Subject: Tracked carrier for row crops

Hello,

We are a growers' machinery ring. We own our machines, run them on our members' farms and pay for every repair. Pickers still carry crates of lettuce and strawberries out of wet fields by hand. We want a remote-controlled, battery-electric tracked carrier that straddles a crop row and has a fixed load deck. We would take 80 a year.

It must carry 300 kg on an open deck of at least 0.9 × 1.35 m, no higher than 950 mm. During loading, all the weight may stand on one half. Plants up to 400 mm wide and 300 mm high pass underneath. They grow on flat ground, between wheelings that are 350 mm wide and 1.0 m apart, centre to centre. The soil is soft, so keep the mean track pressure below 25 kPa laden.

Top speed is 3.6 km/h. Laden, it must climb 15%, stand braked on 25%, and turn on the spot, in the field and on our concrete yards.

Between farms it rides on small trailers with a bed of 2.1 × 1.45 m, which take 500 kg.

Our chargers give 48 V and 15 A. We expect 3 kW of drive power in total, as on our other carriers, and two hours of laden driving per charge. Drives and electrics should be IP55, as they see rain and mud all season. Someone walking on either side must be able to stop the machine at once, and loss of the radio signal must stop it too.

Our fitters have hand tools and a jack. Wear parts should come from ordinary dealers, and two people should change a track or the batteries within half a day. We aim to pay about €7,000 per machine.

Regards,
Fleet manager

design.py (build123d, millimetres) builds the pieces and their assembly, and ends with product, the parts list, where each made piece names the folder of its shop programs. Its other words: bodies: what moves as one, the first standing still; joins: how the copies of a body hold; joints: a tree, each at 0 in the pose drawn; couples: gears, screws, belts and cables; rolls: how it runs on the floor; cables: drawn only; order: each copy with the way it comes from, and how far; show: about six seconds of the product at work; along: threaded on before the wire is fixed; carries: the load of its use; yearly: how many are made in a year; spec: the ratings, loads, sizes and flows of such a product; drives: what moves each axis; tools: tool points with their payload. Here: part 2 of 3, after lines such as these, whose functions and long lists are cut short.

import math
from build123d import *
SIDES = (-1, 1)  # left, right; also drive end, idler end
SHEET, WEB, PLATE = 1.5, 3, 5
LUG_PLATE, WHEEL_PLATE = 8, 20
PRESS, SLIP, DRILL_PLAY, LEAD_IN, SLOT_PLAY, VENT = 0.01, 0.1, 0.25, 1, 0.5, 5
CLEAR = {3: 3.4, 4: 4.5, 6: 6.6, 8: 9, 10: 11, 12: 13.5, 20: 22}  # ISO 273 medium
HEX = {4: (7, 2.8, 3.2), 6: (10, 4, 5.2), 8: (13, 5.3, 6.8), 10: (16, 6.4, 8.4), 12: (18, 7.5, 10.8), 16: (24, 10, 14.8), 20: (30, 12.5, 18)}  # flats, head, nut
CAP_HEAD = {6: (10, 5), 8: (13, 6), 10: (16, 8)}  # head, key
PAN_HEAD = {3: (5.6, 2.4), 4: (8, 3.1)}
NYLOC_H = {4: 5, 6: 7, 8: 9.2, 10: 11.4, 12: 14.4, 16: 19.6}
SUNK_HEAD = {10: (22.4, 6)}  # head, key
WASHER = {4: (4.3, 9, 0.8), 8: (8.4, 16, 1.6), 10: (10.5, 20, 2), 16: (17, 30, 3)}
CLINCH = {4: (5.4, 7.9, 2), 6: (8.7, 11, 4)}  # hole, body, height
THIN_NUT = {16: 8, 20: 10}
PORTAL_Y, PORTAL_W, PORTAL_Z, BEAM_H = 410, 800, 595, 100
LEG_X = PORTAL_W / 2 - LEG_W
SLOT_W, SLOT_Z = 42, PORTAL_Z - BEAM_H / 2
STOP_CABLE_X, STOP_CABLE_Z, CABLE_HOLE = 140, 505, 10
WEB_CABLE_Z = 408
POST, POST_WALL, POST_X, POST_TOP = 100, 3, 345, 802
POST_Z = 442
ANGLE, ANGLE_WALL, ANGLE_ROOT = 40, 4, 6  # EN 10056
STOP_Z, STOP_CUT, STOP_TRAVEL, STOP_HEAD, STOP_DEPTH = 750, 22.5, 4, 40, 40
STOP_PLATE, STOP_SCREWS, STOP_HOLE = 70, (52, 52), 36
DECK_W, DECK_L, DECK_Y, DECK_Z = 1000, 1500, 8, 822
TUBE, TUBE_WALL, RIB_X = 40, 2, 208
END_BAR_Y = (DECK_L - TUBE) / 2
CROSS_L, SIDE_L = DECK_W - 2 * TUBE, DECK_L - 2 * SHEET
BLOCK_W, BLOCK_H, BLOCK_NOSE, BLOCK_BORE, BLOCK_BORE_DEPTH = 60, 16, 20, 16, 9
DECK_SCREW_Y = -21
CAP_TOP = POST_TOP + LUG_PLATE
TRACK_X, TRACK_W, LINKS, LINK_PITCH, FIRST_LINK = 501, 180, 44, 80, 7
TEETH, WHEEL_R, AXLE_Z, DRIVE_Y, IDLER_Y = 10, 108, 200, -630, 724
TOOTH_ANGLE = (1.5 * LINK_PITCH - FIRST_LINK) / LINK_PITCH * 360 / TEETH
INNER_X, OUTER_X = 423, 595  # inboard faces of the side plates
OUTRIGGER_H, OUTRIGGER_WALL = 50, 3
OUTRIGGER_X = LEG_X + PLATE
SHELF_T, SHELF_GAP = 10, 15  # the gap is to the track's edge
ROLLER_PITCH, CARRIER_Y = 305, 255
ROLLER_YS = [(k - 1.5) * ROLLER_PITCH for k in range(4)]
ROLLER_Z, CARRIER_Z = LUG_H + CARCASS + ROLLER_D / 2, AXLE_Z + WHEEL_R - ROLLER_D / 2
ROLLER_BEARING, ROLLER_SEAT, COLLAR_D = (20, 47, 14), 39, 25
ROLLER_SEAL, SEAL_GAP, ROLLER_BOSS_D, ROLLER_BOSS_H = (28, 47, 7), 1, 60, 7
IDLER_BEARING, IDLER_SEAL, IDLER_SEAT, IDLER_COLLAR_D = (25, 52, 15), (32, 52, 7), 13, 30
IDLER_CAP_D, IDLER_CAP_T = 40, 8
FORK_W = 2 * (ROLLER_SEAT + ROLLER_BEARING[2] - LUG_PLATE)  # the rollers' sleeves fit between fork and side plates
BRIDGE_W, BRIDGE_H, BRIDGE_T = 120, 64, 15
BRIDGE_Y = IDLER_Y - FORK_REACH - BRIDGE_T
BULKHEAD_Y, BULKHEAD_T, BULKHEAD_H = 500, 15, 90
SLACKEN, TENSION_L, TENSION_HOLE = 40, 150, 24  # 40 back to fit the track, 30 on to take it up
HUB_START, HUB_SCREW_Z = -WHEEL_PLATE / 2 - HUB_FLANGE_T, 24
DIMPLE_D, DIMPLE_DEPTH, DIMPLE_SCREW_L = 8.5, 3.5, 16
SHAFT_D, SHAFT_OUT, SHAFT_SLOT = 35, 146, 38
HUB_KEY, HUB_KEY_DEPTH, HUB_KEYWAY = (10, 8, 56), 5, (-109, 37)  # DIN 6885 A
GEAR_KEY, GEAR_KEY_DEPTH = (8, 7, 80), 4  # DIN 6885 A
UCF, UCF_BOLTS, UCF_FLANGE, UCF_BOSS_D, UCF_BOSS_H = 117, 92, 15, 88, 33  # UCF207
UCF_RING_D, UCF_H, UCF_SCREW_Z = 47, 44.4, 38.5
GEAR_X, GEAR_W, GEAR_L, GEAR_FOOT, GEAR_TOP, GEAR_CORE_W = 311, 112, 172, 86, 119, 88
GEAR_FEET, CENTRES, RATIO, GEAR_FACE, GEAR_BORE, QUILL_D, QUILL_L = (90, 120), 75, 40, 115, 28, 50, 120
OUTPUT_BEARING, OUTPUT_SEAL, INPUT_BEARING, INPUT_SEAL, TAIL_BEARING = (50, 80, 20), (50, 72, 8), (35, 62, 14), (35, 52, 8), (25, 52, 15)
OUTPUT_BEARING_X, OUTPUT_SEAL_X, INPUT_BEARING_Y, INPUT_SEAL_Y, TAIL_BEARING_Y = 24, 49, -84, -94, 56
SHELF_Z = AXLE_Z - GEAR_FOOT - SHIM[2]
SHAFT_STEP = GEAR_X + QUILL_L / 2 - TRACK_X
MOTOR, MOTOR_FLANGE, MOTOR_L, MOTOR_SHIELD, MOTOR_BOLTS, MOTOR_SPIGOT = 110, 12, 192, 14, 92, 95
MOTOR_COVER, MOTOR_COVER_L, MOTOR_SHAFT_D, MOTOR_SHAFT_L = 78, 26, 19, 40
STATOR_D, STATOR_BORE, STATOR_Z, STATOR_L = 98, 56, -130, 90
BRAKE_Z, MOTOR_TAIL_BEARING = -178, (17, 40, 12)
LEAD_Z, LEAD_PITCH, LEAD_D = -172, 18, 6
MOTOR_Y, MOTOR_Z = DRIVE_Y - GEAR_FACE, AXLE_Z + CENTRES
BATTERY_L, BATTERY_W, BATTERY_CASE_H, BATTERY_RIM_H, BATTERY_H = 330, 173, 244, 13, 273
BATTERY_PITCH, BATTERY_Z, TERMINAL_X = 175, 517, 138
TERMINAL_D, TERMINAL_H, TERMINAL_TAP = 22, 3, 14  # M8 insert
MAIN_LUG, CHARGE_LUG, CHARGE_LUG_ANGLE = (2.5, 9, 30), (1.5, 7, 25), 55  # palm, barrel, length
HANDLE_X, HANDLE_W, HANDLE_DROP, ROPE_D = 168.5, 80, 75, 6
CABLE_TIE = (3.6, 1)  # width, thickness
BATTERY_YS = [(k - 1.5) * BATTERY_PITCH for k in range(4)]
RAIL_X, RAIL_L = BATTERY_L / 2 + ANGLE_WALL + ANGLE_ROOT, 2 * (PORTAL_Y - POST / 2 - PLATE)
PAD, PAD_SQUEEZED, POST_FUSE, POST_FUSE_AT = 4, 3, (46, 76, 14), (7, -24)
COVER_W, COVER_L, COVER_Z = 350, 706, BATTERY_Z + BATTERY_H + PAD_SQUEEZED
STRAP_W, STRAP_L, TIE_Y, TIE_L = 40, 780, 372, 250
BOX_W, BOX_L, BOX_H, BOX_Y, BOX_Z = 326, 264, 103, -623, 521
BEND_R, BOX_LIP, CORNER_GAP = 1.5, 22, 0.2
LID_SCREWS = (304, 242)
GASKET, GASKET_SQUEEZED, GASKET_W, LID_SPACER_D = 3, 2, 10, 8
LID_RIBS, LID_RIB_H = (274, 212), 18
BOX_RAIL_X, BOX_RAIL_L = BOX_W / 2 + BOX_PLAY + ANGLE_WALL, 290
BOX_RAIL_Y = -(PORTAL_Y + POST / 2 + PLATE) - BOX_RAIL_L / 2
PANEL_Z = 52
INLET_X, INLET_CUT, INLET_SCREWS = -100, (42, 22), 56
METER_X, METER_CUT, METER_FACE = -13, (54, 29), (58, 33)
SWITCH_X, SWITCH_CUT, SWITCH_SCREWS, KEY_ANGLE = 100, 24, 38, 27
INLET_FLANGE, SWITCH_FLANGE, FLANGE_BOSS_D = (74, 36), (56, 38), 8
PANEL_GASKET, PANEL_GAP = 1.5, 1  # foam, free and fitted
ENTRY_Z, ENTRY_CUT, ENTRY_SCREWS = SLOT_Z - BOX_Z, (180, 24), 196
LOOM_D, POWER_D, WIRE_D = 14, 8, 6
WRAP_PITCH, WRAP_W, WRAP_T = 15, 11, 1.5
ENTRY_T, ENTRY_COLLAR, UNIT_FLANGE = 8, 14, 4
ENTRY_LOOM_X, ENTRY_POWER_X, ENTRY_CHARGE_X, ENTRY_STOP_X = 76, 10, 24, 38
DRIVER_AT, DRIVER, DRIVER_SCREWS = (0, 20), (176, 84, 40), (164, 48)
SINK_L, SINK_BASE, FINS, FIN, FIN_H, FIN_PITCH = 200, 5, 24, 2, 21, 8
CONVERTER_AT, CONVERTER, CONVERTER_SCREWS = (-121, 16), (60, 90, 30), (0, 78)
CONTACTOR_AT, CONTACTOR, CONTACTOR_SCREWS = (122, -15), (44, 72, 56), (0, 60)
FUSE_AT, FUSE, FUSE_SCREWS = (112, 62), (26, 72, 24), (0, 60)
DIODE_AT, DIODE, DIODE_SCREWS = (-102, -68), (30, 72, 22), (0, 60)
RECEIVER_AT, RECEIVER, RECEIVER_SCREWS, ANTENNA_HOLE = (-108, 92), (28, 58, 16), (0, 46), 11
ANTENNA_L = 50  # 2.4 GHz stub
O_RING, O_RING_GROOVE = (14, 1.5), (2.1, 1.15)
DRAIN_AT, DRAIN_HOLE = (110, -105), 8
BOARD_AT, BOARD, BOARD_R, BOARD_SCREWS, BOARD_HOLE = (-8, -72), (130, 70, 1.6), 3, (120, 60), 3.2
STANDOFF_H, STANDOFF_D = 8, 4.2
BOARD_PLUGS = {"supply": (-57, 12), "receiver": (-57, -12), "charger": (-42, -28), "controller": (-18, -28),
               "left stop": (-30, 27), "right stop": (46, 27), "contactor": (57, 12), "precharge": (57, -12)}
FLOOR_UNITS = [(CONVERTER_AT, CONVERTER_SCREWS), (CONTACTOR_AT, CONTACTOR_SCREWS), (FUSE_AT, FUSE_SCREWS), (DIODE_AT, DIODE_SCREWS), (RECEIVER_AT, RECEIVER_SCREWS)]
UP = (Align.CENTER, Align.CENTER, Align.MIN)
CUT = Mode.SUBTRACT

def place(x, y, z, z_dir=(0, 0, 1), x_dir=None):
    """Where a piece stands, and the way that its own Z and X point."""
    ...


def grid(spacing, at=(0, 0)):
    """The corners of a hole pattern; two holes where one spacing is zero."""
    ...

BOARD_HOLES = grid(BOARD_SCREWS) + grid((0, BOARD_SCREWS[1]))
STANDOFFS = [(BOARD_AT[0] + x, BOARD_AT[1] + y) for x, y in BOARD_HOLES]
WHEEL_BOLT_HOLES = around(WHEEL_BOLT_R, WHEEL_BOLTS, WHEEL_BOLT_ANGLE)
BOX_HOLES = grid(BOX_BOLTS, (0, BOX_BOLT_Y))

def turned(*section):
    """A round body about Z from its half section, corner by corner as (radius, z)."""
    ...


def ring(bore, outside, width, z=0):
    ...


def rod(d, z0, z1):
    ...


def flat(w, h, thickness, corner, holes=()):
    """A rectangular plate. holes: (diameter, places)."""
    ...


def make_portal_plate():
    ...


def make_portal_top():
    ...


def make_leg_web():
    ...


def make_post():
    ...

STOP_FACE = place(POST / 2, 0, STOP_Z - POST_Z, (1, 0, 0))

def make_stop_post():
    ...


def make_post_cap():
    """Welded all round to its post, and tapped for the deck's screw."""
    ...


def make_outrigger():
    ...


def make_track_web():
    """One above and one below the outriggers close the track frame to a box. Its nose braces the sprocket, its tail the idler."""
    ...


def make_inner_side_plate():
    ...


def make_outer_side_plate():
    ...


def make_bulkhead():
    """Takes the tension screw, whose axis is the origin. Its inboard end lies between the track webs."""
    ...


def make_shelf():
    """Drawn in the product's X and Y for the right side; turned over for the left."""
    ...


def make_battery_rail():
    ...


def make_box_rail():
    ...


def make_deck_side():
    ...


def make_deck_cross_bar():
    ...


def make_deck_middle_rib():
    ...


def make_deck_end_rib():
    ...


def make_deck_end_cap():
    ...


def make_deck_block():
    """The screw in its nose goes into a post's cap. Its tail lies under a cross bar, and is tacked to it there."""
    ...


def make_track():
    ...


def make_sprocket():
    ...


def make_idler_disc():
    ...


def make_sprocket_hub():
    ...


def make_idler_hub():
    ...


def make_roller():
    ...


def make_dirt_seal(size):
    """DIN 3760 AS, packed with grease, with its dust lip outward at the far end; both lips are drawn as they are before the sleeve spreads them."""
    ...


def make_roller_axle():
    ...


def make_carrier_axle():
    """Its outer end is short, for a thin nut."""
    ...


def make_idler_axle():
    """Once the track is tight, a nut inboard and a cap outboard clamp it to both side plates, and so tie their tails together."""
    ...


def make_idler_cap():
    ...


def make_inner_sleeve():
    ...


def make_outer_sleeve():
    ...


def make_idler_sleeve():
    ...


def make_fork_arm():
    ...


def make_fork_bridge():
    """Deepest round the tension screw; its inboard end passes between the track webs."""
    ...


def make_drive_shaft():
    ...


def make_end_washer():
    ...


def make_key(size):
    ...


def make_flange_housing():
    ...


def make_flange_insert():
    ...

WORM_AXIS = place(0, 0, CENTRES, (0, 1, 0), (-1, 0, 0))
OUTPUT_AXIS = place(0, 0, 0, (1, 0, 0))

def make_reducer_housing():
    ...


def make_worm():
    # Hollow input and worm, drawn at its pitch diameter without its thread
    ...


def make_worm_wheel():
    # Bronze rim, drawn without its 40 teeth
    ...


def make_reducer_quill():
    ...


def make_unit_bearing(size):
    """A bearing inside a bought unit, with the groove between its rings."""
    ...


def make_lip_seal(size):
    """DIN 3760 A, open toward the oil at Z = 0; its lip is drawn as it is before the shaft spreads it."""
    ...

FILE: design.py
def make_motor_rotor():
    front, tail, core = ROLLER_BEARING[0] / 2 - 2 * PRESS, MOTOR_TAIL_BEARING[0] / 2 - 2 * PRESS, STATOR_BORE / 2 - 0.6
    with BuildPart() as part:
        add(turned((0, -MOTOR_L - 14), (12, -MOTOR_L - 14), (12, -MOTOR_L - 8), (tail, -MOTOR_L - 8), (tail, BRAKE_Z + SLIP), (12, BRAKE_Z + SLIP), (12, STATOR_Z), (core, STATOR_Z),
                   (core, STATOR_Z + STATOR_L), (12, STATOR_Z + STATOR_L), (12, -18 - SLIP), (front, -18 - SLIP), (front, 0), (MOTOR_SHAFT_D / 2, 0),
                   (MOTOR_SHAFT_D / 2, MOTOR_SHAFT_L - LEAD_IN), (MOTOR_SHAFT_D / 2 - LEAD_IN, MOTOR_SHAFT_L), (0, MOTOR_SHAFT_L)))
        add(rod(64, BRAKE_Z + 19, BRAKE_Z + 23))  # brake disc
        with Locations((MOTOR_SHAFT_D / 2 - 3.5, 0, 23)):
            add(make_key((6, 6, 28)))
    return part.part


def make_motor_brake():
    return turned((15, 0), (38, 0), (38, 27), (15, 27), (15, 23.2), (33, 23.2), (33, 18.8), (15, 18.8))  # spring applied


def make_hall_board():
    with BuildPart() as part:
        add(ring(28, 60, 1.6))
        with PolarLocations(16, 3):
            Box(3, 4, 13, align=UP)
    return part.part


# ---------------------------------------------------------------- batteries


def make_battery_case():
    with BuildPart() as part:
        with BuildSketch():
            RectangleRounded(BATTERY_L - 4, BATTERY_W, 5)
            with GridLocations(0, 88, 1, 2):
                Rectangle(BATTERY_L, 36)
        extrude(amount=BATTERY_CASE_H)
    return part.part


def rope_knot():
    return rod(1.5 * ROPE_D, 4, BATTERY_RIM_H - 4)


def make_battery_lid():
    with BuildPart() as part:
        add(flat(BATTERY_L + 6, BATTERY_W, BATTERY_RIM_H, 7))
        with BuildSketch(Plane.XY.offset(BATTERY_RIM_H)):
            RectangleRounded(2 * TERMINAL_X - 52, BATTERY_W - 28, 8)
        extrude(amount=BATTERY_H - BATTERY_CASE_H - BATTERY_RIM_H)
        fillet(part.faces().sort_by(Axis.Z)[-1].edges(), 3)
        with Locations(*grid((2 * HANDLE_X, HANDLE_W))):
            add(rod(2 * ROPE_D, 0, BATTERY_RIM_H))
            add([rod(ROPE_D, 0, BATTERY_RIM_H), rope_knot()], mode=CUT)
        with Locations(*[(x, 0, BATTERY_RIM_H) for x, _ in grid((2 * TERMINAL_X, 0))]):
            add(terminal_insert(), mode=CUT)
    return part.part


def make_battery_handle():
    """A loop of rope, with its knots moulded into two eyes of the lid."""
    r = HANDLE_W / 2
    with BuildPart() as part:
        with BuildLine(Plane.YZ) as loop:
            Line((-r, BATTERY_RIM_H), (-r, r - HANDLE_DROP))
            ThreePointArc((-r, r - HANDLE_DROP), (0, -HANDLE_DROP), (r, r - HANDLE_DROP))
            Line((r, r - HANDLE_DROP), (r, BATTERY_RIM_H))
        with BuildSketch(Plane.XY.offset(BATTERY_RIM_H)):
            with Locations((0, -r)):
                Circle(ROPE_D / 2)
        sweep(path=loop.line)
        with Locations(*grid((0, HANDLE_W))):
            add(rope_knot())
    return part.part


def terminal_insert():
    r, foot = TERMINAL_D / 2, -BATTERY_RIM_H
    return turned((0, foot), (r - 1, foot), (r - 1, foot + 3), (r - 3, foot + 3), (r - 3, 0), (r, 0), (r, TERMINAL_H), (0, TERMINAL_H))


def make_battery_terminal():
    """An M8 insert, moulded into the lid."""
    with BuildPart() as part:
        add(terminal_insert())
        add(rod(8, TERMINAL_H - TERMINAL_TAP, TERMINAL_H), mode=CUT)
    return part.part


def make_lug(size):
    """A crimped ring lug for M8, with its barrel along X."""
    palm, barrel, length = size
    bore, ring_d, _ = WASHER[8]
    with BuildPart() as part:
        with BuildSketch():
            Circle(ring_d / 2)
            Rectangle(length / 2 + 2, barrel - 2, align=(Align.MIN, Align.CENTER))
            Circle(bore / 2, mode=CUT)
        extrude(amount=palm)
        with Locations(place(length / 2, 0, barrel / 2 + 0.2, (1, 0, 0))):
            add(rod(barrel, 0, length / 2))
    return part.part


def make_cable_tie():
    """Drawn tight round a power lead on Z and a charging lead beside it."""
    (width, band), length, across = CABLE_TIE, POWER_D + WIRE_D - 4 * SLIP, POWER_D - 4 * SLIP
    with BuildPart() as part:
        with BuildSketch():
            with Locations((WIRE_D / 2, 0)):
                SlotOverall(length + 2 * band, across + 2 * band)
                SlotOverall(length, across, mode=CUT)
        extrude(amount=width / 2, both=True)
        with Locations((WIRE_D / 2, across / 2 + width / 2, 0)):
            Box(width + band, width, width + band)
    return part.part


def make_battery_cover():
    with BuildPart() as part:
        with BuildSketch():
            RectangleRounded(COVER_W, COVER_L, 5)
            RectangleRounded(STRAP_W, STRAP_L, 5)
            with Locations(*grid((0, 2 * TIE_Y))):
                Circle(CLEAR[8] / 2, mode=CUT)
        extrude(amount=SHEET)
    return part.part


def make_battery_pad():
    """Foam under the cover: it takes up the batteries' heights, and keeps steel off their terminals."""
    return flat(COVER_W - 2 * PAD, COVER_L - 2 * PAD, PAD, 5)


def make_post_fuse():
    with BuildPart() as part:
        with Locations(POST_FUSE_AT):
            add(flat(*POST_FUSE, 5))
        add([rod(TERMINAL_D, 0, POST_FUSE[2]), make_fuse_bar()], mode=CUT)
    return part.part


def make_fuse_bar():
    """The copper eye by which the fuse block is bolted to its terminal."""
    return ring(WASHER[8][0], TERMINAL_D + 4, MAIN_LUG[0], TERMINAL_H)


def make_battery_strap():
    """Rolled to its camber, ends up. The tie rods pull it flat, with about 450 N each, so that it presses the middle batteries like the outer ones."""
    return flat(STRAP_W, STRAP_L, LUG_PLATE, 5, [(CLEAR[8], grid((0, 2 * TIE_Y)))])


# ---------------------------------------------------------------- control box

BEND = BEND_R + SHEET
FLOOR_HOLES = [(CLINCH[6][0], BOX_HOLES), (CLEAR[4], [p for at, screws in [(DRIVER_AT, DRIVER_SCREWS), *FLOOR_UNITS] for p in grid(screws, at)]),
               (STANDOFF_D, STANDOFFS), (ANTENNA_HOLE, [RECEIVER_AT]), (DRAIN_HOLE, [DRAIN_AT])]


def wall_openings(wall):
    """The holes of the front or rear wall, along the product's X and up from the box's underside."""
    with BuildSketch() as holes:
        if wall == "front":
            with Locations((INLET_X, PANEL_Z)):
                RectangleRounded(*INLET_CUT, 4)
            with Locations((METER_X, PANEL_Z)):
                Rectangle(*METER_CUT)
            with Locations((SWITCH_X, PANEL_Z)):
                Circle(SWITCH_CUT / 2)
            with Locations(*grid((INLET_SCREWS, 0), (INLET_X, PANEL_Z)), *grid((SWITCH_SCREWS, 0), (SWITCH_X, PANEL_Z))):
                Circle(CLEAR[4] / 2)
        else:
            with Locations((0, ENTRY_Z)):
                RectangleRounded(*ENTRY_CUT, 4)
            with Locations(*grid((ENTRY_SCREWS, 0), (0, ENTRY_Z))):
                Circle(CLEAR[4] / 2)
    return holes.sketch


def box_wall(width, reach, lip):
    """One wall standing at Y = reach, with its bend from the floor, and a second one if it has a lip."""
    top = BOX_H - BEND - SHEET if lip else BOX_H
    with BuildPart() as part:
        with BuildSketch(Plane.YZ):
            with Locations((0, BOX_H / 2)):
                RectangleRounded(2 * reach, BOX_H, BEND)
                RectangleRounded(2 * (reach - SHEET), BOX_H - 2 * SHEET, BEND_R, mode=CUT)
            with Locations((reach - BEND, 0)):
                Rectangle(BEND, BOX_H if lip else BOX_H / 2, align=Align.MIN, mode=Mode.INTERSECT)
        extrude(amount=width / 2 - BEND, both=True)
        with Locations((0, reach - SHEET / 2, BEND + SHEET)):
            Box(width - 2 * (SHEET + CORNER_GAP), SHEET, top - BEND - SHEET, align=UP)
        if lip:
            with Locations((0, reach - (BOX_LIP + BEND) / 2, BOX_H - SHEET / 2)):
                Box(END_LIP_W, BOX_LIP - BEND, SHEET)
    return part.part


END_LIP_W, SIDE_LIP_W = BOX_W - 2 * (SHEET + CORNER_GAP), BOX_L - 2 * (BOX_LIP + CORNER_GAP)


def make_control_box():
    """A folded tray with inward lips at front and rear."""
    # Its corner seams and bend reliefs are welded shut with the side lips; they are drawn open
    with BuildPart() as part:
        add(flat(BOX_W - 2 * BEND, BOX_L - 2 * BEND, SHEET, 0, FLOOR_HOLES))
        add([Rot(0, 0, turn) * box_wall(BOX_W, BOX_L / 2, lip=True) for turn in (0, 180)])
        add([Rot(0, 0, turn) * box_wall(BOX_L, BOX_W / 2, lip=False) for turn in (90, 270)])
        extrude(Plane.XZ.offset(BOX_L / 2) * wall_openings("front"), amount=SHEET, both=True, mode=CUT)
        extrude(Plane.XZ.offset(-BOX_L / 2) * wall_openings("rear"), amount=SHEET, both=True, mode=CUT)
        with Locations(*grid(LID_SCREWS)):
            add(rod(CLINCH[4][0], BOX_H - SHEET, BOX_H), mode=CUT)
    return part.part


def make_box_lip():
    """Welded inside each side wall, to carry the gasket."""
    return flat(BOX_LIP - SHEET, SIDE_LIP_W, SHEET, 0)


def make_box_lid():
    return flat(BOX_W, BOX_L, SHEET, 3, [(CLEAR[4], grid(LID_SCREWS))])


def make_lid_rib():
    """The ribs keep the lid flat on its gasket between the four screws."""
    return flat(LID_RIBS[0], LID_RIB_H, SHEET, 0)


def make_lid_end_rib():
    return flat(LID_RIBS[1] - 2 * SHEET, LID_RIB_H, SHEET, 0)


def make_lid_gasket():
    w, h = LID_SCREWS[0] + LID_SPACER_D, LID_SCREWS[1] + LID_SPACER_D
    with BuildPart() as part:
        with BuildSketch():
            Rectangle(w, h)
            Rectangle(w - 2 * GASKET_W, h - 2 * GASKET_W, mode=CUT)
            with Locations(*grid(LID_SCREWS)):
                Circle(LID_SPACER_D / 2 + 5)
                Circle(LID_SPACER_D / 2 + 2 * SLIP, mode=CUT)
        extrude(amount=GASKET)
    return part.part


def make_control_board():
    return flat(*BOARD, BOARD_R, [(BOARD_HOLE, BOARD_HOLES)])


SINK_W = (FINS - 1) * FIN_PITCH + FIN


def sink_section():
    """Base on the X axis, fins toward +Y; two fins are left out for the screws' heads."""
    fins = [(k - (FINS - 1) / 2) * FIN_PITCH for k in range(FINS)]
    with BuildSketch() as section:
        Rectangle(SINK_W, SINK_BASE, align=(Align.CENTER, Align.MIN))
        with Locations(*[(x, SINK_BASE) for x in fins if abs(abs(x) - DRIVER_SCREWS[0] / 2) > FIN_PITCH / 2]):
            Rectangle(FIN, FIN_H, align=(Align.CENTER, Align.MIN))
    return section.sketch


def make_heat_sink():
    """Under the box, with its fins along the way of travel. The drive controller's screws draw it and the controller onto the floor, which is bare and pasted there."""
    with BuildPart() as part:
        extrude(sink_section(), amount=SINK_L / 2, both=True)
        with Locations(*[place(x, 0, z, (0, 1, 0)) for x, z in grid(DRIVER_SCREWS)]):
            Cylinder(CLEAR[4] / 2, SINK_BASE, align=UP, mode=CUT)
    return part.part


def make_drain_plug():
    """Pushed in from below. Its valve, which lets water out and none in, is drawn shut."""
    neck = DRAIN_HOLE / 2
    return turned((0, -4), (neck + 1, -4), (neck + 3, -2), (neck + 3, 0), (neck, 0), (neck, SHEET), (neck + 1, SHEET), (neck - 0.5, SHEET + 1.5), (2, SHEET + 1.5), (2, -2.5), (0, -2.5))


PANEL_BACK = -SHEET - PANEL_GAP
INLET_BODY, METER_BODY, SWITCH_NECK = (INLET_CUT[0] - 0.4, INLET_CUT[1] - 0.4), (METER_CUT[0] - 0.2, METER_CUT[1] - 0.2), SWITCH_CUT - 0.4


def panel_flange(size, screws):
    """The flange of a panel unit, bolted behind the sheet, with two bosses that limit its gasket's squeeze. The panel's outer face is Z = 0."""
    with BuildPart() as part:
        with Locations((0, 0, PANEL_BACK - UNIT_FLANGE)):
            add(flat(*size, UNIT_FLANGE, 10, [(CLEAR[4], grid((screws, 0)))]))
        with Locations(*grid((screws, 0))):
            add(ring(CLEAR[4], FLANGE_BOSS_D, PANEL_GAP, PANEL_BACK))
    return part.part


def flange_gasket(size, screws, body):
    with BuildPart() as part:
        with Locations((0, 0, -SHEET - PANEL_GASKET)):
            add(flat(*size, PANEL_GASKET, 10, [(FLANGE_BOSS_D, grid((screws, 0)))]))
            add(body, mode=CUT)
    return part.part


def make_charging_inlet():
    w, h = INLET_BODY
    with BuildPart() as part:
        add(panel_flange(INLET_FLANGE, INLET_SCREWS))
        add(Pos(0, 0, -22) * flat(w, h, 26, 4))
        add(Pos(0, 0, -12) * flat(w - 8, h - 5, 16, 3), mode=CUT)
        with Locations((-9, -2), (0, 3), (9, -2)):
            add(rod(3.5, -12, 1))
    return part.part


def make_inlet_gasket():
    return flange_gasket(INLET_FLANGE, INLET_SCREWS, flat(*INLET_BODY, PANEL_GASKET, 4))


def make_battery_meter():
    w, h = METER_BODY
    with BuildPart() as part:
        add(Pos(0, 0, PANEL_GAP) * flat(*METER_FACE, 3, 2))
        add(Pos(0, 0, -18) * flat(w, h, 18 + PANEL_GAP, 0))
        with BuildSketch(Plane.XZ):
            Polygon((-w / 2 - 0.7, -SHEET), (-w / 2, -8), (w / 2, -8), (w / 2 + 0.7, -SHEET), align=None)  # barbs
        extrude(amount=5, both=True)
        add([Pos(0, 2, PANEL_GAP + 2) * flat(40, 12, 1, 0), make_meter_display()], mode=CUT)
        with Locations((4, -10, PANEL_GAP), (16, -10, PANEL_GAP)):
            add(rod(5, 3, 4))
    return part.part


def make_meter_display():
    with BuildPart() as part:
        with Locations((0, 2, PANEL_GAP + 1)):
            Box(44, 16, 1, align=UP)
    return part.part


def make_meter_gasket():
    with BuildPart() as part:
        add(flat(*METER_FACE, PANEL_GASKET, 2))
        add(flat(*METER_BODY, PANEL_GASKET, 0), mode=CUT)
    return part.part


def make_main_switch():
    with BuildPart() as part:
        add(panel_flange(SWITCH_FLANGE, SWITCH_SCREWS))
        add([rod(SWITCH_NECK, PANEL_BACK, 16), rod(28, -16, PANEL_BACK), rod(44, -42, -16)])
        with Locations(*grid((24, 0))):
            add([rod(8, -58, -42), rod(14, -49, -42)])
        add([rod(12 + SLIP, -12, 16), rod(16 + SLIP, -12, -9 + SLIP)], mode=CUT)
    return part.part


def make_switch_gasket():
    return flange_gasket(SWITCH_FLANGE, SWITCH_SCREWS, rod(SWITCH_NECK, 0, PANEL_GASKET))


def make_switch_key():
    with BuildPart() as part:
        add(turned((0, -12), (8, -12), (8, -9), (6, -9), (6, 16.2), (13, 16.2), (13, 34), (9, 46), (0, 46)))
        with BuildSketch(Plane.XY.offset(40)):
            SlotOverall(62, 13, rotation=90)
        extrude(amount=16)
        fillet(part.faces().sort_by(Axis.Z)[-1].edges(), 3)
    return part.part


def make_stop_plate():
    return flat(STOP_PLATE, STOP_PLATE, SHEET, 5, [(STOP_CUT, [(0, 0)]), (CLEAR[4], grid(STOP_SCREWS))])


def make_stop_body():
    with BuildPart() as part:
        add([rod(28, 0, 6), rod(22, -14, 0), rod(20, -STOP_DEPTH, -14)])
        add([rod(12 + SLIP, -12, 6), rod(16 + SLIP, -8 - STOP_TRAVEL, -6)], mode=CUT)
    return part.part


def make_stop_nut():
    return make_nut(22, 4, 25)


def make_stop_button():
    r = STOP_HEAD / 2
    return turned((0, -8), (8, -8), (8, -6), (6, -6), (6, 6 + STOP_TRAVEL), (r, 6 + STOP_TRAVEL), (r, 16), (r - 6, 20), (0, 21))


ENTRY_HOLES = [(d, grid((2 * x, 0))) for d, x in ((LOOM_D, ENTRY_LOOM_X), (POWER_D, ENTRY_POWER_X), (WIRE_D, ENTRY_CHARGE_X), (WIRE_D, ENTRY_STOP_X))]


def make_cable_entry():
    holes = [(d + 0.4, places) for d, places in ENTRY_HOLES]
    with BuildPart() as part:
        add(flat(ENTRY_SCREWS + 14, ENTRY_CUT[1] + 10, ENTRY_T, 6, holes + [(CLEAR[4], grid((ENTRY_SCREWS, 0)))]))
        with Locations(*grid((2 * ENTRY_LOOM_X, 0))):
            add(ring(LOOM_D + 2 * (WRAP_T - SLIP), ENTRY_CUT[1], ENTRY_COLLAR, ENTRY_T))  # collars that clamp the wrapped looms
        add(Pos(0, 0, -3) * flat(ENTRY_CUT[0] - 0.4, ENTRY_CUT[1] - 0.4, 3, 4, holes))
    return part.part


def floor_unit(size, screws, body):
    """A unit with a foot plate for M4 bolts, and a body of this width and length on it."""
    with BuildPart() as part:
        add([flat(*size[:2], UNIT_FLANGE, 3, [(CLEAR[4], grid(screws))]), flat(*body, size[2], 3)])
    return part.part


def studs(places, z):
    return [Pos(x, y, z) * turned((0, 0), (7, 0), (7, 6), (3, 6), (3, 12), (0, 12)) for x, y in places]


def make_drive_controller():
    with BuildPart() as part:
        add(floor_unit(DRIVER, DRIVER_SCREWS, (DRIVER[0] - 28, DRIVER[1])))
        add(studs(grid((40, 0), (0, 26)), DRIVER[2]))
        with Locations(*[(x, DRIVER[1] / 2, ENTRY_Z - SHEET) for x, _ in grid((2 * ENTRY_LOOM_X, 0))]):
            Box(24, 20, 22)  # keyed motor sockets
        with Locations((0, -DRIVER[1] / 2, 32)):
            Box(22, 10, 10)  # keyed signal socket
    return part.part


def make_converter():
    with BuildPart() as part:
        add(floor_unit(CONVERTER, CONVERTER_SCREWS, (CONVERTER[0], CONVERTER[1] - 28)))
        with Locations((0, 0, CONVERTER[2])):
            with GridLocations(8, 0, 6, 1):
                Box(4, CONVERTER[1], 8, mode=CUT)
    return part.part


def make_contactor():
    with BuildPart() as part:
        add(floor_unit(CONTACTOR, CONTACTOR_SCREWS, (CONTACTOR[0], CONTACTOR[0])))
        add(studs(grid((22, 0)), CONTACTOR[2]))
    return part.part


def make_fuse_holder():
    with BuildPart() as part:
        add(floor_unit(FUSE, FUSE_SCREWS, (FUSE[0], FUSE[1] - 26)))
        add(studs(grid((0, 32)), FUSE[2]))
    return part.part


def make_charge_diode():
    with BuildPart() as part:
        add(floor_unit(DIODE, DIODE_SCREWS, (DIODE[0], DIODE[1] - 26)))
        add(studs(grid((0, 32)), DIODE[2]))
    return part.part


def make_receiver():
    with BuildPart() as part:
        add(floor_unit(RECEIVER, RECEIVER_SCREWS, (RECEIVER[0], RECEIVER[1] - 28)))
        add(turned((0, -ANTENNA_L), (4, -ANTENNA_L), (5, 2 - ANTENNA_L), (5, 0), (0, 0)))  # stub antenna, down through the floor and past the heat sink's fins
        add(ring(O_RING[0], O_RING[0] + 2 * O_RING_GROOVE[0], O_RING_GROOVE[1]), mode=CUT)
    return part.part


# ---------------------------------------------------------------- standard parts


def hexagon(flats, height):
    corner, bevel = flats / math.sqrt(3), 0.062 * flats
    with BuildPart() as part:
        with BuildSketch():
            RegularPolygon(flats / 2, 6, major_radius=False)
        extrude(amount=height)
        add(turned((0, 0), (flats / 2, 0), (corner + 0.1, bevel), (corner + 0.1, height - bevel), (flats / 2, height), (0, height)), mode=Mode.INTERSECT)
    return part.part


def shank(d, length):
    return turned((0, -length), (d / 2 - 0.5, -length), (d / 2, 0.5 - length), (d / 2, 0), (0, 0))


def make_bolt(d, length):
    with BuildPart() as part:
        add([hexagon(*HEX[d][:2]), shank(d, length)])
    return part.part


def make_nut(d, height=None, flats=None):
    with BuildPart() as part:
        add(hexagon(flats or HEX[d][0], height or HEX[d][2]))
        Hole(d / 2, 2 * d)
    return part.part


def make_nyloc(d):
    flats, _, height = HEX[d]
    with BuildPart() as part:
        add([make_nut(d), turned((d / 2, height), (0.47 * flats, height), (0.4 * flats, NYLOC_H[d]), (d / 2, NYLOC_H[d]))])
    return part.part


def cap_head(d):
    r, key = CAP_HEAD[d][0] / 2, CAP_HEAD[d][1]
    with BuildPart() as part:
        add(turned((0, 0), (r, 0), (r, 0.9 * d), (0.9 * r, d), (0, d)))
        with BuildSketch(Plane.XY.offset(d)):
            RegularPolygon(key / 2, 6, major_radius=False)
        extrude(amount=-0.55 * d, mode=CUT)
    return part.part


def make_cap_screw(d, length):
    with BuildPart() as part:
        add([cap_head(d), shank(d, length)])
    return part.part


def make_sunk_screw(d, length):
    r, key = SUNK_HEAD[d][0] / 2, SUNK_HEAD[d][1]
    with BuildPart() as part:
        add([turned((0, d / 2 - r), (d / 2, d / 2 - r), (r, 0), (0, 0)), shank(d, length)])
        with BuildSketch():
            RegularPolygon(key / 2, 6, major_radius=False)
        extrude(amount=-0.4 * d, mode=CUT)
    return part.part


def pan_head(d):
    r, h = PAN_HEAD[d][0] / 2, PAN_HEAD[d][1]
    with BuildPart() as part:
        add(turned((0, 0), (r, 0), (r, 0.45 * h), (0.6 * r, h), (0, h)))
        with Locations((0, 0, h), Pos(0, 0, h) * Rot(0, 0, 90)):
            Box(d, 0.22 * d, 1.1 * h, mode=CUT)
    return part.part


def make_pan_screw(d, length):
    with BuildPart() as part:
        add([pan_head(d), shank(d, length)])
    return part.part


def make_set_screw(d, length):
    with BuildPart() as part:
        add(shank(d, length))
        with BuildSketch():
            RegularPolygon(d / 4, 6, major_radius=False)
        extrude(amount=-d / 2, mode=CUT)
    return part.part


def make_clinch_nut(d):
    hole, body, height = CLINCH[d]
    return turned((d / 2, -0.9), (hole / 2, -0.9), (hole / 2, 0), (body / 2, 0), (body / 2, height), (d / 2, height))


def make_o_ring():
    with BuildPart() as part:
        Torus(sum(O_RING) / 2, O_RING[1] / 2)
    return part.part


def make_grommet():
    bore, neck, rim = WIRE_D / 2 + SLIP, CABLE_HOLE / 2, CABLE_HOLE / 2 + 1.5
    return turned((bore, -2), (neck, -2), (rim, 0), (neck, 0), (neck, PLATE), (rim, PLATE), (neck, PLATE + 2), (bore, PLATE + 2))


def make_inner_ring(size):
    return ring(size[0], size[0] + 8.6, size[2])


def make_outer_ring(size):
    return ring(size[0] + 9.2, size[1], size[2])


# ---------------------------------------------------------------- places

FORWARD, REARWARD, DOWN = (0, -1, 0), (0, 1, 0), (0, 0, -1)
KEY_WAY = (0, -math.sin(math.radians(TOOTH_ANGLE)), math.cos(math.radians(TOOTH_ANGLE)))
POSTS = [(s * POST_X, e * PORTAL_Y) for e in SIDES for s in SIDES]
DRIVES = [place(s * TRACK_X, DRIVE_Y, AXLE_Z, (s, 0, 0), KEY_WAY) for s in SIDES]
IDLERS = [place(s * TRACK_X, IDLER_Y, AXLE_Z, (s, 0, 0)) for s in SIDES]
ROLLER_SPOTS = [(s, y, z) for s in SIDES for y, z in [*[(y, ROLLER_Z) for y in ROLLER_YS], (CARRIER_Y, CARRIER_Z)]]
ROLLERS = [place(s * TRACK_X, y, z, (s, 0, 0)) for s, y, z in ROLLER_SPOTS]
CARRIERS = ROLLERS[4::5]
BOTTOM_ROLLERS = ROLLERS[:4] + ROLLERS[5:9]
REDUCERS = [Pos(s * GEAR_X, DRIVE_Y, AXLE_Z) for s in SIDES]
MOTORS = [place(s * GEAR_X, MOTOR_Y, MOTOR_Z, REARWARD, (-1, 0, 0)) for s in SIDES]
FLANGES = [place(s * x, DRIVE_Y, AXLE_Z, (s, 0, 0), (0, 0, -1)) for s in SIDES for x in (INNER_X + PLATE, OUTER_X + PLATE)]
INSERT_TURNS = [drive * Rot(0, 0, -s * 60) for s, drive in zip(SIDES, DRIVES)]
INSERTS = [turn * Pos(0, 0, x - TRACK_X) for turn in INSERT_TURNS for x in (INNER_X + PLATE, OUTER_X + PLATE)]
FEET = [reducer * Pos(*hole, -GEAR_FOOT) for reducer in REDUCERS for hole in grid(GEAR_FEET)]
STOP_POSTS = [Pos(s * POST_X, s * PORTAL_Y, POST_Z) * Rot(0, 0, 90 - 90 * s) for s in SIDES]
STOPS = [post * STOP_FACE * Pos(0, 0, SHEET) for post in STOP_POSTS]
LID_TOP = BATTERY_Z + BATTERY_CASE_H + BATTERY_RIM_H
TERMINALS = [Pos(s * TERMINAL_X, y, LID_TOP) * Rot(0, 0, 90 * s) for y in BATTERY_YS for s in SIDES]
LUGS = [terminal * Pos(0, 0, TERMINAL_H) for terminal in TERMINALS[:-1]]
CHARGE_LUG_AT = LUGS[0] * Pos(0, 0, MAIN_LUG[0]) * Rot(0, 0, -CHARGE_LUG_ANGLE)
TERMINAL_BOLTS = [terminal * Pos(0, 0, TERMINAL_H + MAIN_LUG[0] + CHARGE_LUG[0] * (k == 0)) for k, terminal in enumerate(TERMINALS)]
FUSED_TERMINAL = Pos(TERMINALS[-1].position)
BOX = Pos(0, BOX_Y, BOX_Z)
INLET, METER, SWITCH = (BOX * place(x, -BOX_L / 2, PANEL_Z, FORWARD) for x in (INLET_X, METER_X, SWITCH_X))
ENTRY = BOX * place(0, BOX_L / 2, ENTRY_Z, REARWARD)
FLIP, ON_X = Rot(180, 0, 0), Rot(0, 90, 0)
DIMPLES = [drive * Pos(0, 0, HUB_SCREW_Z) * Rot(0, 0, 90) * ON_X for drive in DRIVES]
PANEL_BOLTS = [unit * Pos(*hole) for unit, screws in ((INLET, INLET_SCREWS), (SWITCH, SWITCH_SCREWS)) for hole in grid((screws, 0))]
FLOOR_BOLTS = [BOX * Pos(*hole) * FLIP for at, screws in FLOOR_UNITS for hole in grid(screws, at)]
SINK_BOLTS = [BOX * Pos(*hole, -SINK_BASE) * FLIP for hole in grid(DRIVER_SCREWS, DRIVER_AT)]
ENTRY_BOLTS = [ENTRY * Pos(*hole, -SHEET) * FLIP for hole in grid((ENTRY_SCREWS, 0))]
FLANGE_FACES = [Pos(0, 0, -PLATE) * FLIP, Pos(0, 0, UCF_FLANGE)]

AXLE_NUTS = [axis * Pos(0, 0, INNER_X - TRACK_X) * FLIP for axis in ROLLERS + IDLERS] + [roller * Pos(0, 0, OUTER_X + PLATE - TRACK_X) for roller in BOTTOM_ROLLERS + CARRIERS]
IDLER_CAPS = [idler * Pos(0, 0, OUTER_X + PLATE - TRACK_X) for idler in IDLERS]


def up(z):
    return Pos(0, 0, z)


def copies(piece, places):
    return [spot * piece for spot in places]


def both_ends(axes, z):
    """On each axis a place at -z that looks inboard, and one at z that looks outboard."""
    return [axis * turn * up(z) for axis in axes for turn in (FLIP, Location())]


def on_side(x, thickness, y=0, z=0):
    """Left and right places of a plate that is drawn in Y and Z, with its inboard face at x."""
    return [place(-x - thickness, y, z, (1, 0, 0)), place(x, y, z, (1, 0, 0))]


def lying(thickness, z):
    """Left and right places of a plate that is drawn in X and Y for the right side, with its underside at z."""
    return [place(0, 0, z + thickness, DOWN, (-1, 0, 0)), up(z)]


def behind(bolts, grip):
    """The places of the nuts on these bolts."""
    return [bolt * up(-grip) * FLIP for bolt in bolts]


def on_floor(at):
    return BOX * Pos(*at, SHEET)


GROMMETS = [*[place(s * (LEG_X + PLATE), s * PORTAL_Y, WEB_CABLE_Z, (-s, 0, 0)) for s in SIDES],
            *[place(STOP_CABLE_X, e * (PORTAL_Y - POST / 2), STOP_CABLE_Z, (0, -e, 0)) for e in SIDES]]


# ---------------------------------------------------------------- wiring


def cable(d, finish, *corners, radii=None):
    """A cable on the frame through these corners, each rounded to 3.5 diameters or as far as its legs allow."""
    points = [Vector(corner) for corner in corners]
    legs = [b - a for a, b in zip(points, points[1:])]
    ways = [leg.normalized() for leg in legs]
    wants = [0, *[r * math.tan(math.radians(a.get_angle(b)) / 2) for r, a, b in zip(radii or [3.5 * d] * len(legs), ways, ways[1:])], 0]
    room = [min(1, (leg.length - 1) / (a + b or 1)) for leg, a, b in zip(legs, wants, wants[1:])]
    through = [(points[0], ways[0])]
    for k in range(1, len(legs)):
        back = wants[k] * min(room[k - 1], room[k])
        through += [(points[k] - ways[k - 1] * back, ways[k - 1]), (points[k] + ways[k] * back, ways[k])]
    through.append((points[-1], ways[-1]))
    return {"d": d, "finish": finish, "through": [["frame", list(point), list(way)] for point, way in through]}


def boxed(*points):
    return [(x, y + BOX_Y, z + BOX_Z) for x, y, z in points]


def plug(name, rise):
    """Down from this height onto a plug of the control board."""
    x, y = (a + b for a, b in zip(BOARD_AT, BOARD_PLUGS[name]))
    return boxed((x, y, rise), (x, y, STANDOFF_H + BOARD[2]))


BLACK, RED = "black rubber", "#c0281e plastic"
TERMINAL_Z, LANE = LID_TOP + TERMINAL_H + MAIN_LUG[1] / 2, 8
LEAD_DROPS = {-1: [(-146, -380, TERMINAL_Z), (-111, -376, 681), (-48, -408, 585)], 1: [(156, -380, TERMINAL_Z), (100, -380, 660), (40, -410, 585)]}
LOOM_END = [(s * (GEAR_X - 6), MOTOR_Y - 135, MOTOR_Z + 69) for s in SIDES]
LOOM_WAYS = [[(-165, -415, 470), (-165, -560, 356), (-250, -640, 339), (-332, -705, 339), (-324, -812, 342)],
             [(180, -420, 470), (225, -450, 400), (322, -545, 338), (320, -630, 336), (282, -730, 340), (286, -818, 344)]]


def loom_cable(k):
    x = SIDES[k] * ENTRY_LOOM_X
    return cable(LOOM_D, "black plastic", *boxed((x, DRIVER_AT[1] + DRIVER[1] / 2 + 10, ENTRY_Z)), (x, -395, SLOT_Z), *LOOM_WAYS[k], LOOM_END[k], radii=[58] + [90] * len(LOOM_WAYS[k]))


def make_spiral_wrap(k):
    """A plastic strip wound round a loom, from the box's cable entry to the motor."""
    entry = (SIDES[k] * ENTRY_LOOM_X, BOX_Y + BOX_L / 2 + ENTRY_T + 2, SLOT_Z)
    through = [["frame", entry, REARWARD], *loom_cable(k)["through"][1:]]
    path = Edge.make_spline([Vector(point) for _, point, _ in through], [Vector(way) for _, _, way in through])
    steps = round(6 * (path.length - WRAP_W) / WRAP_PITCH)
    rails, side = [[], [], [], []], Vector(0, 0, 1)
    for step in range(steps + 1):
        at = (WRAP_W / 2 + step * WRAP_PITCH / 6 - 1) / path.length
        centre, along = path.position_at(at), path.tangent_at(at)
        side = (side - along * side.dot(along)).normalized()
        out = side.rotate(Axis((0, 0, 0), along), 60 * step)
        for rail, (a, b) in zip(rails, ((-1, 0), (1, 0), (1, 1), (-1, 1))):
            rail.append(centre + along * (a * WRAP_W / 2) + out * (LOOM_D / 2 - SLIP + b * WRAP_T))
    edges = [Edge.make_spline(rail, parameters=list(range(steps + 1))) for rail in rails]
    ends = [Face(Wire.make_polygon([rail[end] for rail in rails])) for end in (0, -1)]
    return Solid(Shell([Face.make_surface_from_curves(a, b) for a, b in zip(edges, edges[1:] + edges[:1])] + ends))


def loom(k):
    """Phases, Hall sensors and brake of one motor, in spiral wrap; the bare leads run on to the motor."""
    s, end = SIDES[k], Vector(LOOM_END[k])
    x, top, lead_y = s * GEAR_X, MOTOR_Z + MOTOR / 2, MOTOR_Y + LEAD_Z
    cover_y = MOTOR_Y - MOTOR_L - MOTOR_COVER_L + 18
    phases = [cable(LEAD_D, colour, end, (x + n * LEAD_PITCH, lead_y + 4, top + 17), (x + n * LEAD_PITCH, lead_y, top - 4))
              for n, colour in ((-1, "#4a6fd0 plastic"), (0, "#2f9e78 plastic"), (1, "#f2d21b plastic"))]
    return [loom_cable(k), *phases, cable(5, "dark grey plastic", end, (x - 6, lead_y, top + 24), (x, cover_y, top + 14), (x, cover_y, MOTOR_Z + MOTOR_COVER / 2 + 5))]


def stop_cable(k):
    """Two cores from one stop button: down inside its post, through the leg's web and along the portal."""
    s, rise = SIDES[k], (60, 50)[k]
    x, y, entry = s * (POST_X - 13), s * PORTAL_Y, s * ENTRY_STOP_X
    leg = [tuple((STOPS[k] * up(-STOP_DEPTH)).position), (x, y, STOP_Z), (x, y, WEB_CABLE_Z), (s * 278, y, WEB_CABLE_Z)]
    if s < 0:
        beam = [(-262, -448, STOP_CABLE_Z), (-120, -448, STOP_CABLE_Z), (entry, -425, STOP_CABLE_Z - 4)]
    else:
        beam = [(240, y, STOP_CABLE_Z), (STOP_CABLE_X, y, STOP_CABLE_Z), (STOP_CABLE_X, -390, STOP_CABLE_Z), (entry, -390, STOP_CABLE_Z - 4)]
    inside = boxed((entry, 106, ENTRY_Z), (entry, 76, rise), (entry, 25, rise))
    return cable(WIRE_D, BLACK, *leg, *beam, (entry, beam[-1][1], SLOT_Z), *inside, *plug(("left stop", "right stop")[k], rise))


def from_lug(lug, size, run=0):
    """A point on the axis of a lug's barrel, this far beyond its end."""
    return tuple((lug * Pos(size[2] + run, 0, size[1] / 2)).position)


def battery_lead(d, s, entry, lane, *inside):
    """From the lugs on the string's minus (front left) or the fuses on its plus (rear right), down through the portal's slot into the box."""
    drop = [(x + s * lane, y, z) for x, y, z in LEAD_DROPS[s]]
    if s > 0:
        start = [(drop[0][0], BATTERY_YS[-1] + POST_FUSE_AT[1] - POST_FUSE[1] / 2, TERMINAL_Z)]
    else:
        start = [from_lug(CHARGE_LUG_AT, CHARGE_LUG, run) for run in (0, 14)] if lane else [from_lug(LUGS[0], MAIN_LUG)]
    return cable(d, BLACK, *start, *drop, (s * entry, -428, SLOT_Z), *boxed((s * entry, 104, ENTRY_Z), *inside))


def on_lead(s, number):
    """A place on the power lead of one side, where one of its bends starts or ends: Z along it, X toward the charging lead."""
    _, point, way = battery_lead(POWER_D, s, ENTRY_POWER_X, 0)["through"][number]
    return place(*point, way, Vector(s, 0, 0) - Vector(way) * s * way[0])


def wiring():
    links = [cable(POWER_D, BLACK, from_lug(LUGS[2 * k + 1], MAIN_LUG), (TERMINAL_X, y, TERMINAL_Z), (-TERMINAL_X, y, TERMINAL_Z), from_lug(LUGS[2 * k + 2], MAIN_LUG))
             for k, y in enumerate((-BATTERY_PITCH, 0, BATTERY_PITCH))]
    return [
        *links, *loom(0), *loom(1), stop_cable(0), stop_cable(1),
        battery_lead(POWER_D, 1, ENTRY_POWER_X, 0, (22, 80, 76), (112, 0, 86), (112, -52, 86), (112, -78, 56)),  # plus to the main switch
        battery_lead(POWER_D, -1, ENTRY_POWER_X, 0, (-20, 78, 54), (-20, 49, 51)),  # minus to the controller
        battery_lead(WIRE_D, 1, ENTRY_CHARGE_X, LANE, (24, 92, 88), (-102, -84, 88), (-102, -84, 35.5)),  # charging plus, from the diode's cathode
        battery_lead(WIRE_D, -1, ENTRY_CHARGE_X, LANE, (-28, 92, 80), (-114, -50, 86), (-111, -80, 50), (-109, -110, 50)),  # charging minus
        cable(WIRE_D, RED, *boxed((-102, -52, 35.5), (-102, -52, 61), (-91, -88, 50), (-91, -110, 50))),  # the diode's anode to the charging socket
        cable(WIRE_D, RED, *boxed((111, -12, 63), (112, 46, 63), (112, 46, 37.5))),  # switched plus to the 10 A fuse
        cable(POWER_D, RED, *boxed((88, -74, 52), (88, -50, 65), (108, -17, 67))),  # main switch to contactor
        cable(POWER_D, RED, *boxed((133, -12, 67), (133, 25, 67), (70, 36, 74), (23, 46, 52))),  # contactor to controller
        cable(4, RED, *boxed((112, 78, 37.5), (112, 78, 66), (-70, 58, 72), (-116, 64, 16), (-116, 47, 16))),  # 10 A fuse to converter
        cable(4, BLACK, *boxed((-23, 46, 51), (-70, 52, 51), (-134, 68, 36), (-134, 62, 16), (-134, 47, 16))),  # converter's minus
        cable(4, RED, *boxed((-140, -15, 16), (-140, -40, 16), (-140, -40, 50), (-90, -40, 50)), *plug("supply", 50)),  # 24 V to the board
        cable(4, BLACK, *boxed((-132, -15, 16), (-132, -34, 16), (-132, -34, 44), (-90, -34, 44)), *plug("supply", 44)),  # the board's minus
        cable(3, RED, *boxed((112, 78, 37.5), (112, 78, 58), (50, 60, 58), (-5, -92, 52), (-5, -114, 52))),  # 10 A fuse to meter
        cable(3, BLACK, *boxed((-20, 43, 51), (-20, -90, 52), (-20, -114, 52))),  # meter's minus
        cable(3, RED, *boxed((112, 78, 37.5), (112, 78, 50), (92, 60, 50), (92, -20, 46), (66, -70, 44)), *plug("precharge", 44)),  # 10 A fuse to the precharge resistor
        cable(3, RED, *boxed((20, 43, 51), (20, -30, 47)), *plug("precharge", 47)),  # precharge relay to the controller's plus
        cable(3, BLACK, *boxed((-108, 92, 17.5), (-108, 92, 42), (-81, 60, 42), (-81, -10, 32), (-81, -70, 32)), *plug("receiver", 32)),  # receiver, with the two cores of its relay
        cable(3, BLACK, *boxed((0, -27, 33.5), (0, -46, 33.5)), *plug("controller", 33.5)),  # speed commands
        cable(4, BLACK, *boxed((100, -24, 36), (76, -44, 36)), *plug("contactor", 36)),  # contactor coil
        cable(3, BLACK, *boxed((-100, -110, 56), (-100, -97, 56), (-70, -97, 44)), *plug("charger", 36)),  # charger's pilot
    ]


if __name__ == "__main__":
    bar_z = DECK_Z + TUBE / 2
    assembly = Compound(children=[
        *copies(make_portal_plate(), [place(0, e * PORTAL_Y + y, 0, FORWARD) for e in SIDES for y in (-POST / 2, POST / 2 + PLATE)]),  # Portal plate
        *copies(make_portal_top(), [Pos(0, e * PORTAL_Y, PORTAL_Z - PLATE) * Rot(0, 0, 90 + 90 * e) for e in SIDES]),  # Portal top
        *copies(make_leg_web(), [spot for e in SIDES for spot in on_side(LEG_X, PLATE, e * PORTAL_Y)]),  # Leg web
        *copies(make_post(), [Pos(x, y, POST_Z) for x, y in POSTS[1:3]]),  # Post
        *copies(make_stop_post(), STOP_POSTS),  # Stop post
        *copies(make_post_cap(), [Pos(x, y, POST_TOP) for x, y in POSTS]),  # Post cap
        *copies(make_outrigger(), [place(s * OUTRIGGER_X, e * PORTAL_Y, AXLE_Z, (s, 0, 0)) for e in SIDES for s in SIDES]),  # Outrigger
        *copies(make_track_web(), [*lying(WEB, AXLE_Z - OUTRIGGER_H / 2 - WEB), *lying(WEB, AXLE_Z + OUTRIGGER_H / 2)]),  # Track web
        *copies(make_inner_side_plate(), on_side(INNER_X, PLATE)),  # Inner side plate
        *copies(make_outer_side_plate(), on_side(OUTER_X, PLATE)),  # Outer side plate
        *copies(make_bulkhead(), [place(s * TRACK_X, BULKHEAD_Y, AXLE_Z, REARWARD, (s, 0, 0)) for s in SIDES]),  # Bulkhead
        *copies(make_shelf(), lying(SHELF_T, SHELF_Z - SHELF_T)),  # Shelf
        *copies(make_battery_rail(), [place(s * RAIL_X, 0, BATTERY_Z - ANGLE_WALL, (0, s, 0), (-s, 0, 0)) for s in SIDES]),  # Battery rail
        *copies(make_box_rail(), [place(s * BOX_RAIL_X, BOX_RAIL_Y, BOX_Z - ANGLE_WALL, (0, s, 0), (-s, 0, 0)) for s in SIDES]),  # Box rail

        *copies(make_deck_side(), [place(s * (DECK_W - TUBE) / 2, DECK_Y + SIDE_L / 2, bar_z, FORWARD) for s in SIDES]),  # Deck side
        *copies(make_deck_cross_bar(), [place(-CROSS_L / 2, DECK_Y + y, bar_z, (1, 0, 0)) for y in (-END_BAR_Y, -PORTAL_Y, 0, PORTAL_Y, END_BAR_Y)]),  # Deck cross bar
        *copies(make_deck_middle_rib(), [place(s * RIB_X, DECK_Y + y - TUBE / 2, bar_z, FORWARD) for y in (0, PORTAL_Y) for s in SIDES]),  # Deck middle rib
        *copies(make_deck_end_rib(), [place(s * RIB_X, DECK_Y + y - TUBE / 2, bar_z, FORWARD) for y in (-PORTAL_Y, END_BAR_Y) for s in SIDES]),  # Deck end rib
        *copies(make_deck_end_cap(), [place(s * (DECK_W - TUBE) / 2, DECK_Y + e * SIDE_L / 2, bar_z, (0, e, 0)) for e in SIDES for s in SIDES]),  # Deck end cap
        *copies(make_deck_block(), [Pos(x, y + DECK_SCREW_Y, CAP_TOP) for x, y in POSTS]),  # Deck block
        *copies(make_cap_screw(8, 20), [Pos(x, y + DECK_SCREW_Y, CAP_TOP + BLOCK_H - BLOCK_BORE_DEPTH) for x, y in POSTS]),  # Deck screw

        *copies(make_stop_plate(), [stop * up(-SHEET) for stop in STOPS]),  # Stop plate
        *copies(make_stop_body(), STOPS),  # Stop body
        *copies(make_stop_button(), STOPS),  # Stop button
        *copies(make_stop_nut(), behind(STOPS, SHEET)),  # Stop nut
        *copies(make_pan_screw(4, 8), [stop * Pos(*hole) for stop in STOPS for hole in grid(STOP_SCREWS)]),  # Stop screw
        *copies(make_grommet(), GROMMETS),  # Grommet

        *copies(make_track(), [Pos(s * TRACK_X, 0, 0) for s in SIDES]),  # Track
        *copies(make_roller(), ROLLERS),  # Roller
        *copies(make_roller_axle(), BOTTOM_ROLLERS),  # Roller axle
        *copies(make_carrier_axle(), CARRIERS),  # Carrier axle
        *copies(make_inner_ring(ROLLER_BEARING), both_ends(ROLLERS, ROLLER_SEAT)),  # Roller bearing inner
        *copies(make_outer_ring(ROLLER_BEARING), both_ends(ROLLERS, ROLLER_SEAT)),  # Roller bearing outer
        *copies(make_dirt_seal(ROLLER_SEAL), both_ends(ROLLERS, ROLLER_SEAT + ROLLER_BEARING[2] + SEAL_GAP)),  # Roller seal
        *copies(make_inner_sleeve(), both_ends(ROLLERS + IDLERS, ROLLER_SEAT + ROLLER_BEARING[2])[::2]),  # Inner sleeve
        *copies(make_outer_sleeve(), both_ends(ROLLERS + IDLERS, ROLLER_SEAT + ROLLER_BEARING[2])[1::2]),  # Outer sleeve
        *copies(ring(*WASHER[16]), AXLE_NUTS),  # Axle washer
        *copies(make_nyloc(16), [face * up(WASHER[16][2]) for face in AXLE_NUTS[:-2]]),  # Axle nut
        *copies(make_nut(16, THIN_NUT[16]), [face * up(WASHER[16][2]) for face in AXLE_NUTS[-2:]]),  # Carrier nut

        *copies(make_idler_disc(), [idler * up(-WHEEL_PLATE / 2) for idler in IDLERS]),  # Idler disc
        *copies(make_idler_hub(), IDLERS),  # Idler hub
        *copies(make_idler_axle(), IDLERS),  # Idler axle
        *copies(make_inner_ring(IDLER_BEARING), both_ends(IDLERS, IDLER_SEAT)),  # Idler bearing inner
        *copies(make_outer_ring(IDLER_BEARING), both_ends(IDLERS, IDLER_SEAT)),  # Idler bearing outer
        *copies(make_dirt_seal(IDLER_SEAL), both_ends(IDLERS, IDLER_SEAT + IDLER_BEARING[2] + SEAL_GAP)),  # Idler seal
        *copies(make_idler_sleeve(), both_ends(IDLERS, IDLER_SEAT + IDLER_BEARING[2])),  # Idler sleeve
        *copies(make_fork_arm(), both_ends(IDLERS, FORK_W / 2)),  # Fork arm
        *copies(make_idler_cap(), IDLER_CAPS),  # Idler cap
        *copies(make_sunk_screw(10, 30), [cap * up(IDLER_CAP_T) for cap in IDLER_CAPS]),  # Idler screw
        *copies(make_fork_bridge(), [place(s * TRACK_X, BRIDGE_Y, AXLE_Z, REARWARD) for s in SIDES]),  # Fork bridge
        *copies(make_bolt(20, TENSION_L), [place(s * TRACK_X, BRIDGE_Y + BRIDGE_T, AXLE_Z, REARWARD) for s in SIDES]),  # Tension screw
        *copies(make_nut(20, THIN_NUT[20]), [place(s * TRACK_X, BRIDGE_Y, AXLE_Z, FORWARD) for s in SIDES]),  # Lock nut
        *copies(make_nut(20), [place(s * TRACK_X, y, AXLE_Z, way) for s in SIDES for y, way in ((BULKHEAD_Y, FORWARD), (BULKHEAD_Y + BULKHEAD_T, REARWARD))]),  # Tension nut

        *copies(make_drive_shaft(), DRIVES),  # Drive shaft
        *copies(make_sprocket_hub(), DRIVES),  # Sprocket hub
        *copies(make_sprocket(), [drive * up(-WHEEL_PLATE / 2) for drive in DRIVES]),  # Sprocket
        *copies(make_cap_screw(10, 30), [axis * Pos(*hole, WHEEL_PLATE / 2) for axis in DRIVES + IDLERS for hole in WHEEL_BOLT_HOLES]),  # Wheel screw
        *copies(make_key(HUB_KEY), [drive * Pos(SHAFT_D / 2 - HUB_KEY_DEPTH, 0, HUB_KEYWAY[1] - HUB_KEY[2] / 2) for drive in DRIVES]),  # Hub key
        *copies(make_key(GEAR_KEY), [drive * Pos(GEAR_BORE / 2 - GEAR_KEY_DEPTH, 0, GEAR_X - TRACK_X) for drive in DRIVES]),  # Reducer key
        *copies(make_set_screw(8, 10), [drive * up(HUB_SCREW_Z) * ON_X * up(SHAFT_D / 2 - HUB_KEY_DEPTH + HUB_KEY[1] + 10) for drive in DRIVES]),  # Hub screw
        *copies(make_set_screw(8, DIMPLE_SCREW_L), [dimple * up(SHAFT_D / 2 - DIMPLE_DEPTH - 0.45 + DIMPLE_SCREW_L) for dimple in DIMPLES]),  # Dimple screw
        *copies(make_end_washer(), [drive * up(SHAFT_STEP - QUILL_L) * FLIP for drive in DRIVES]),  # End washer
        *copies(make_cap_screw(10, 25), [drive * up(SHAFT_STEP - QUILL_L - PLATE) * FLIP for drive in DRIVES]),  # End screw
        *copies(make_flange_housing(), FLANGES),  # Flange housing
        *copies(make_flange_insert(), INSERTS),  # Flange insert
        *copies(make_set_screw(8, 8), [insert * up(UCF_SCREW_Z) * ON_X * up(SHAFT_D / 2 + 8) for insert in INSERTS]),  # Insert screw
        *copies(make_bolt(12, 40), [flange * Pos(*hole) * FLANGE_FACES[k % 2] for k, flange in enumerate(FLANGES) for hole in grid((UCF_BOLTS, UCF_BOLTS))]),  # Flange bolt
        *copies(make_nyloc(12), [flange * Pos(*hole) * FLANGE_FACES[1 - k % 2] for k, flange in enumerate(FLANGES) for hole in grid((UCF_BOLTS, UCF_BOLTS))]),  # Flange nut

        *copies(make_reducer_housing(), REDUCERS),  # Reducer housing
        *copies(make_worm(), [reducer * WORM_AXIS for reducer in REDUCERS]),  # Worm
        *copies(make_worm_wheel(), [drive * up(GEAR_X - TRACK_X) for drive in DRIVES]),  # Worm wheel
        *copies(make_reducer_quill(), [drive * up(GEAR_X - TRACK_X) for drive in DRIVES]),  # Reducer quill
        *copies(make_unit_bearing(OUTPUT_BEARING), both_ends([reducer * OUTPUT_AXIS for reducer in REDUCERS], OUTPUT_BEARING_X)),  # Output bearing
        *copies(make_lip_seal(OUTPUT_SEAL), both_ends([reducer * OUTPUT_AXIS for reducer in REDUCERS], OUTPUT_SEAL_X)),  # Output seal
        *copies(make_unit_bearing(INPUT_BEARING), [reducer * WORM_AXIS * up(INPUT_BEARING_Y) for reducer in REDUCERS]),  # Input bearing
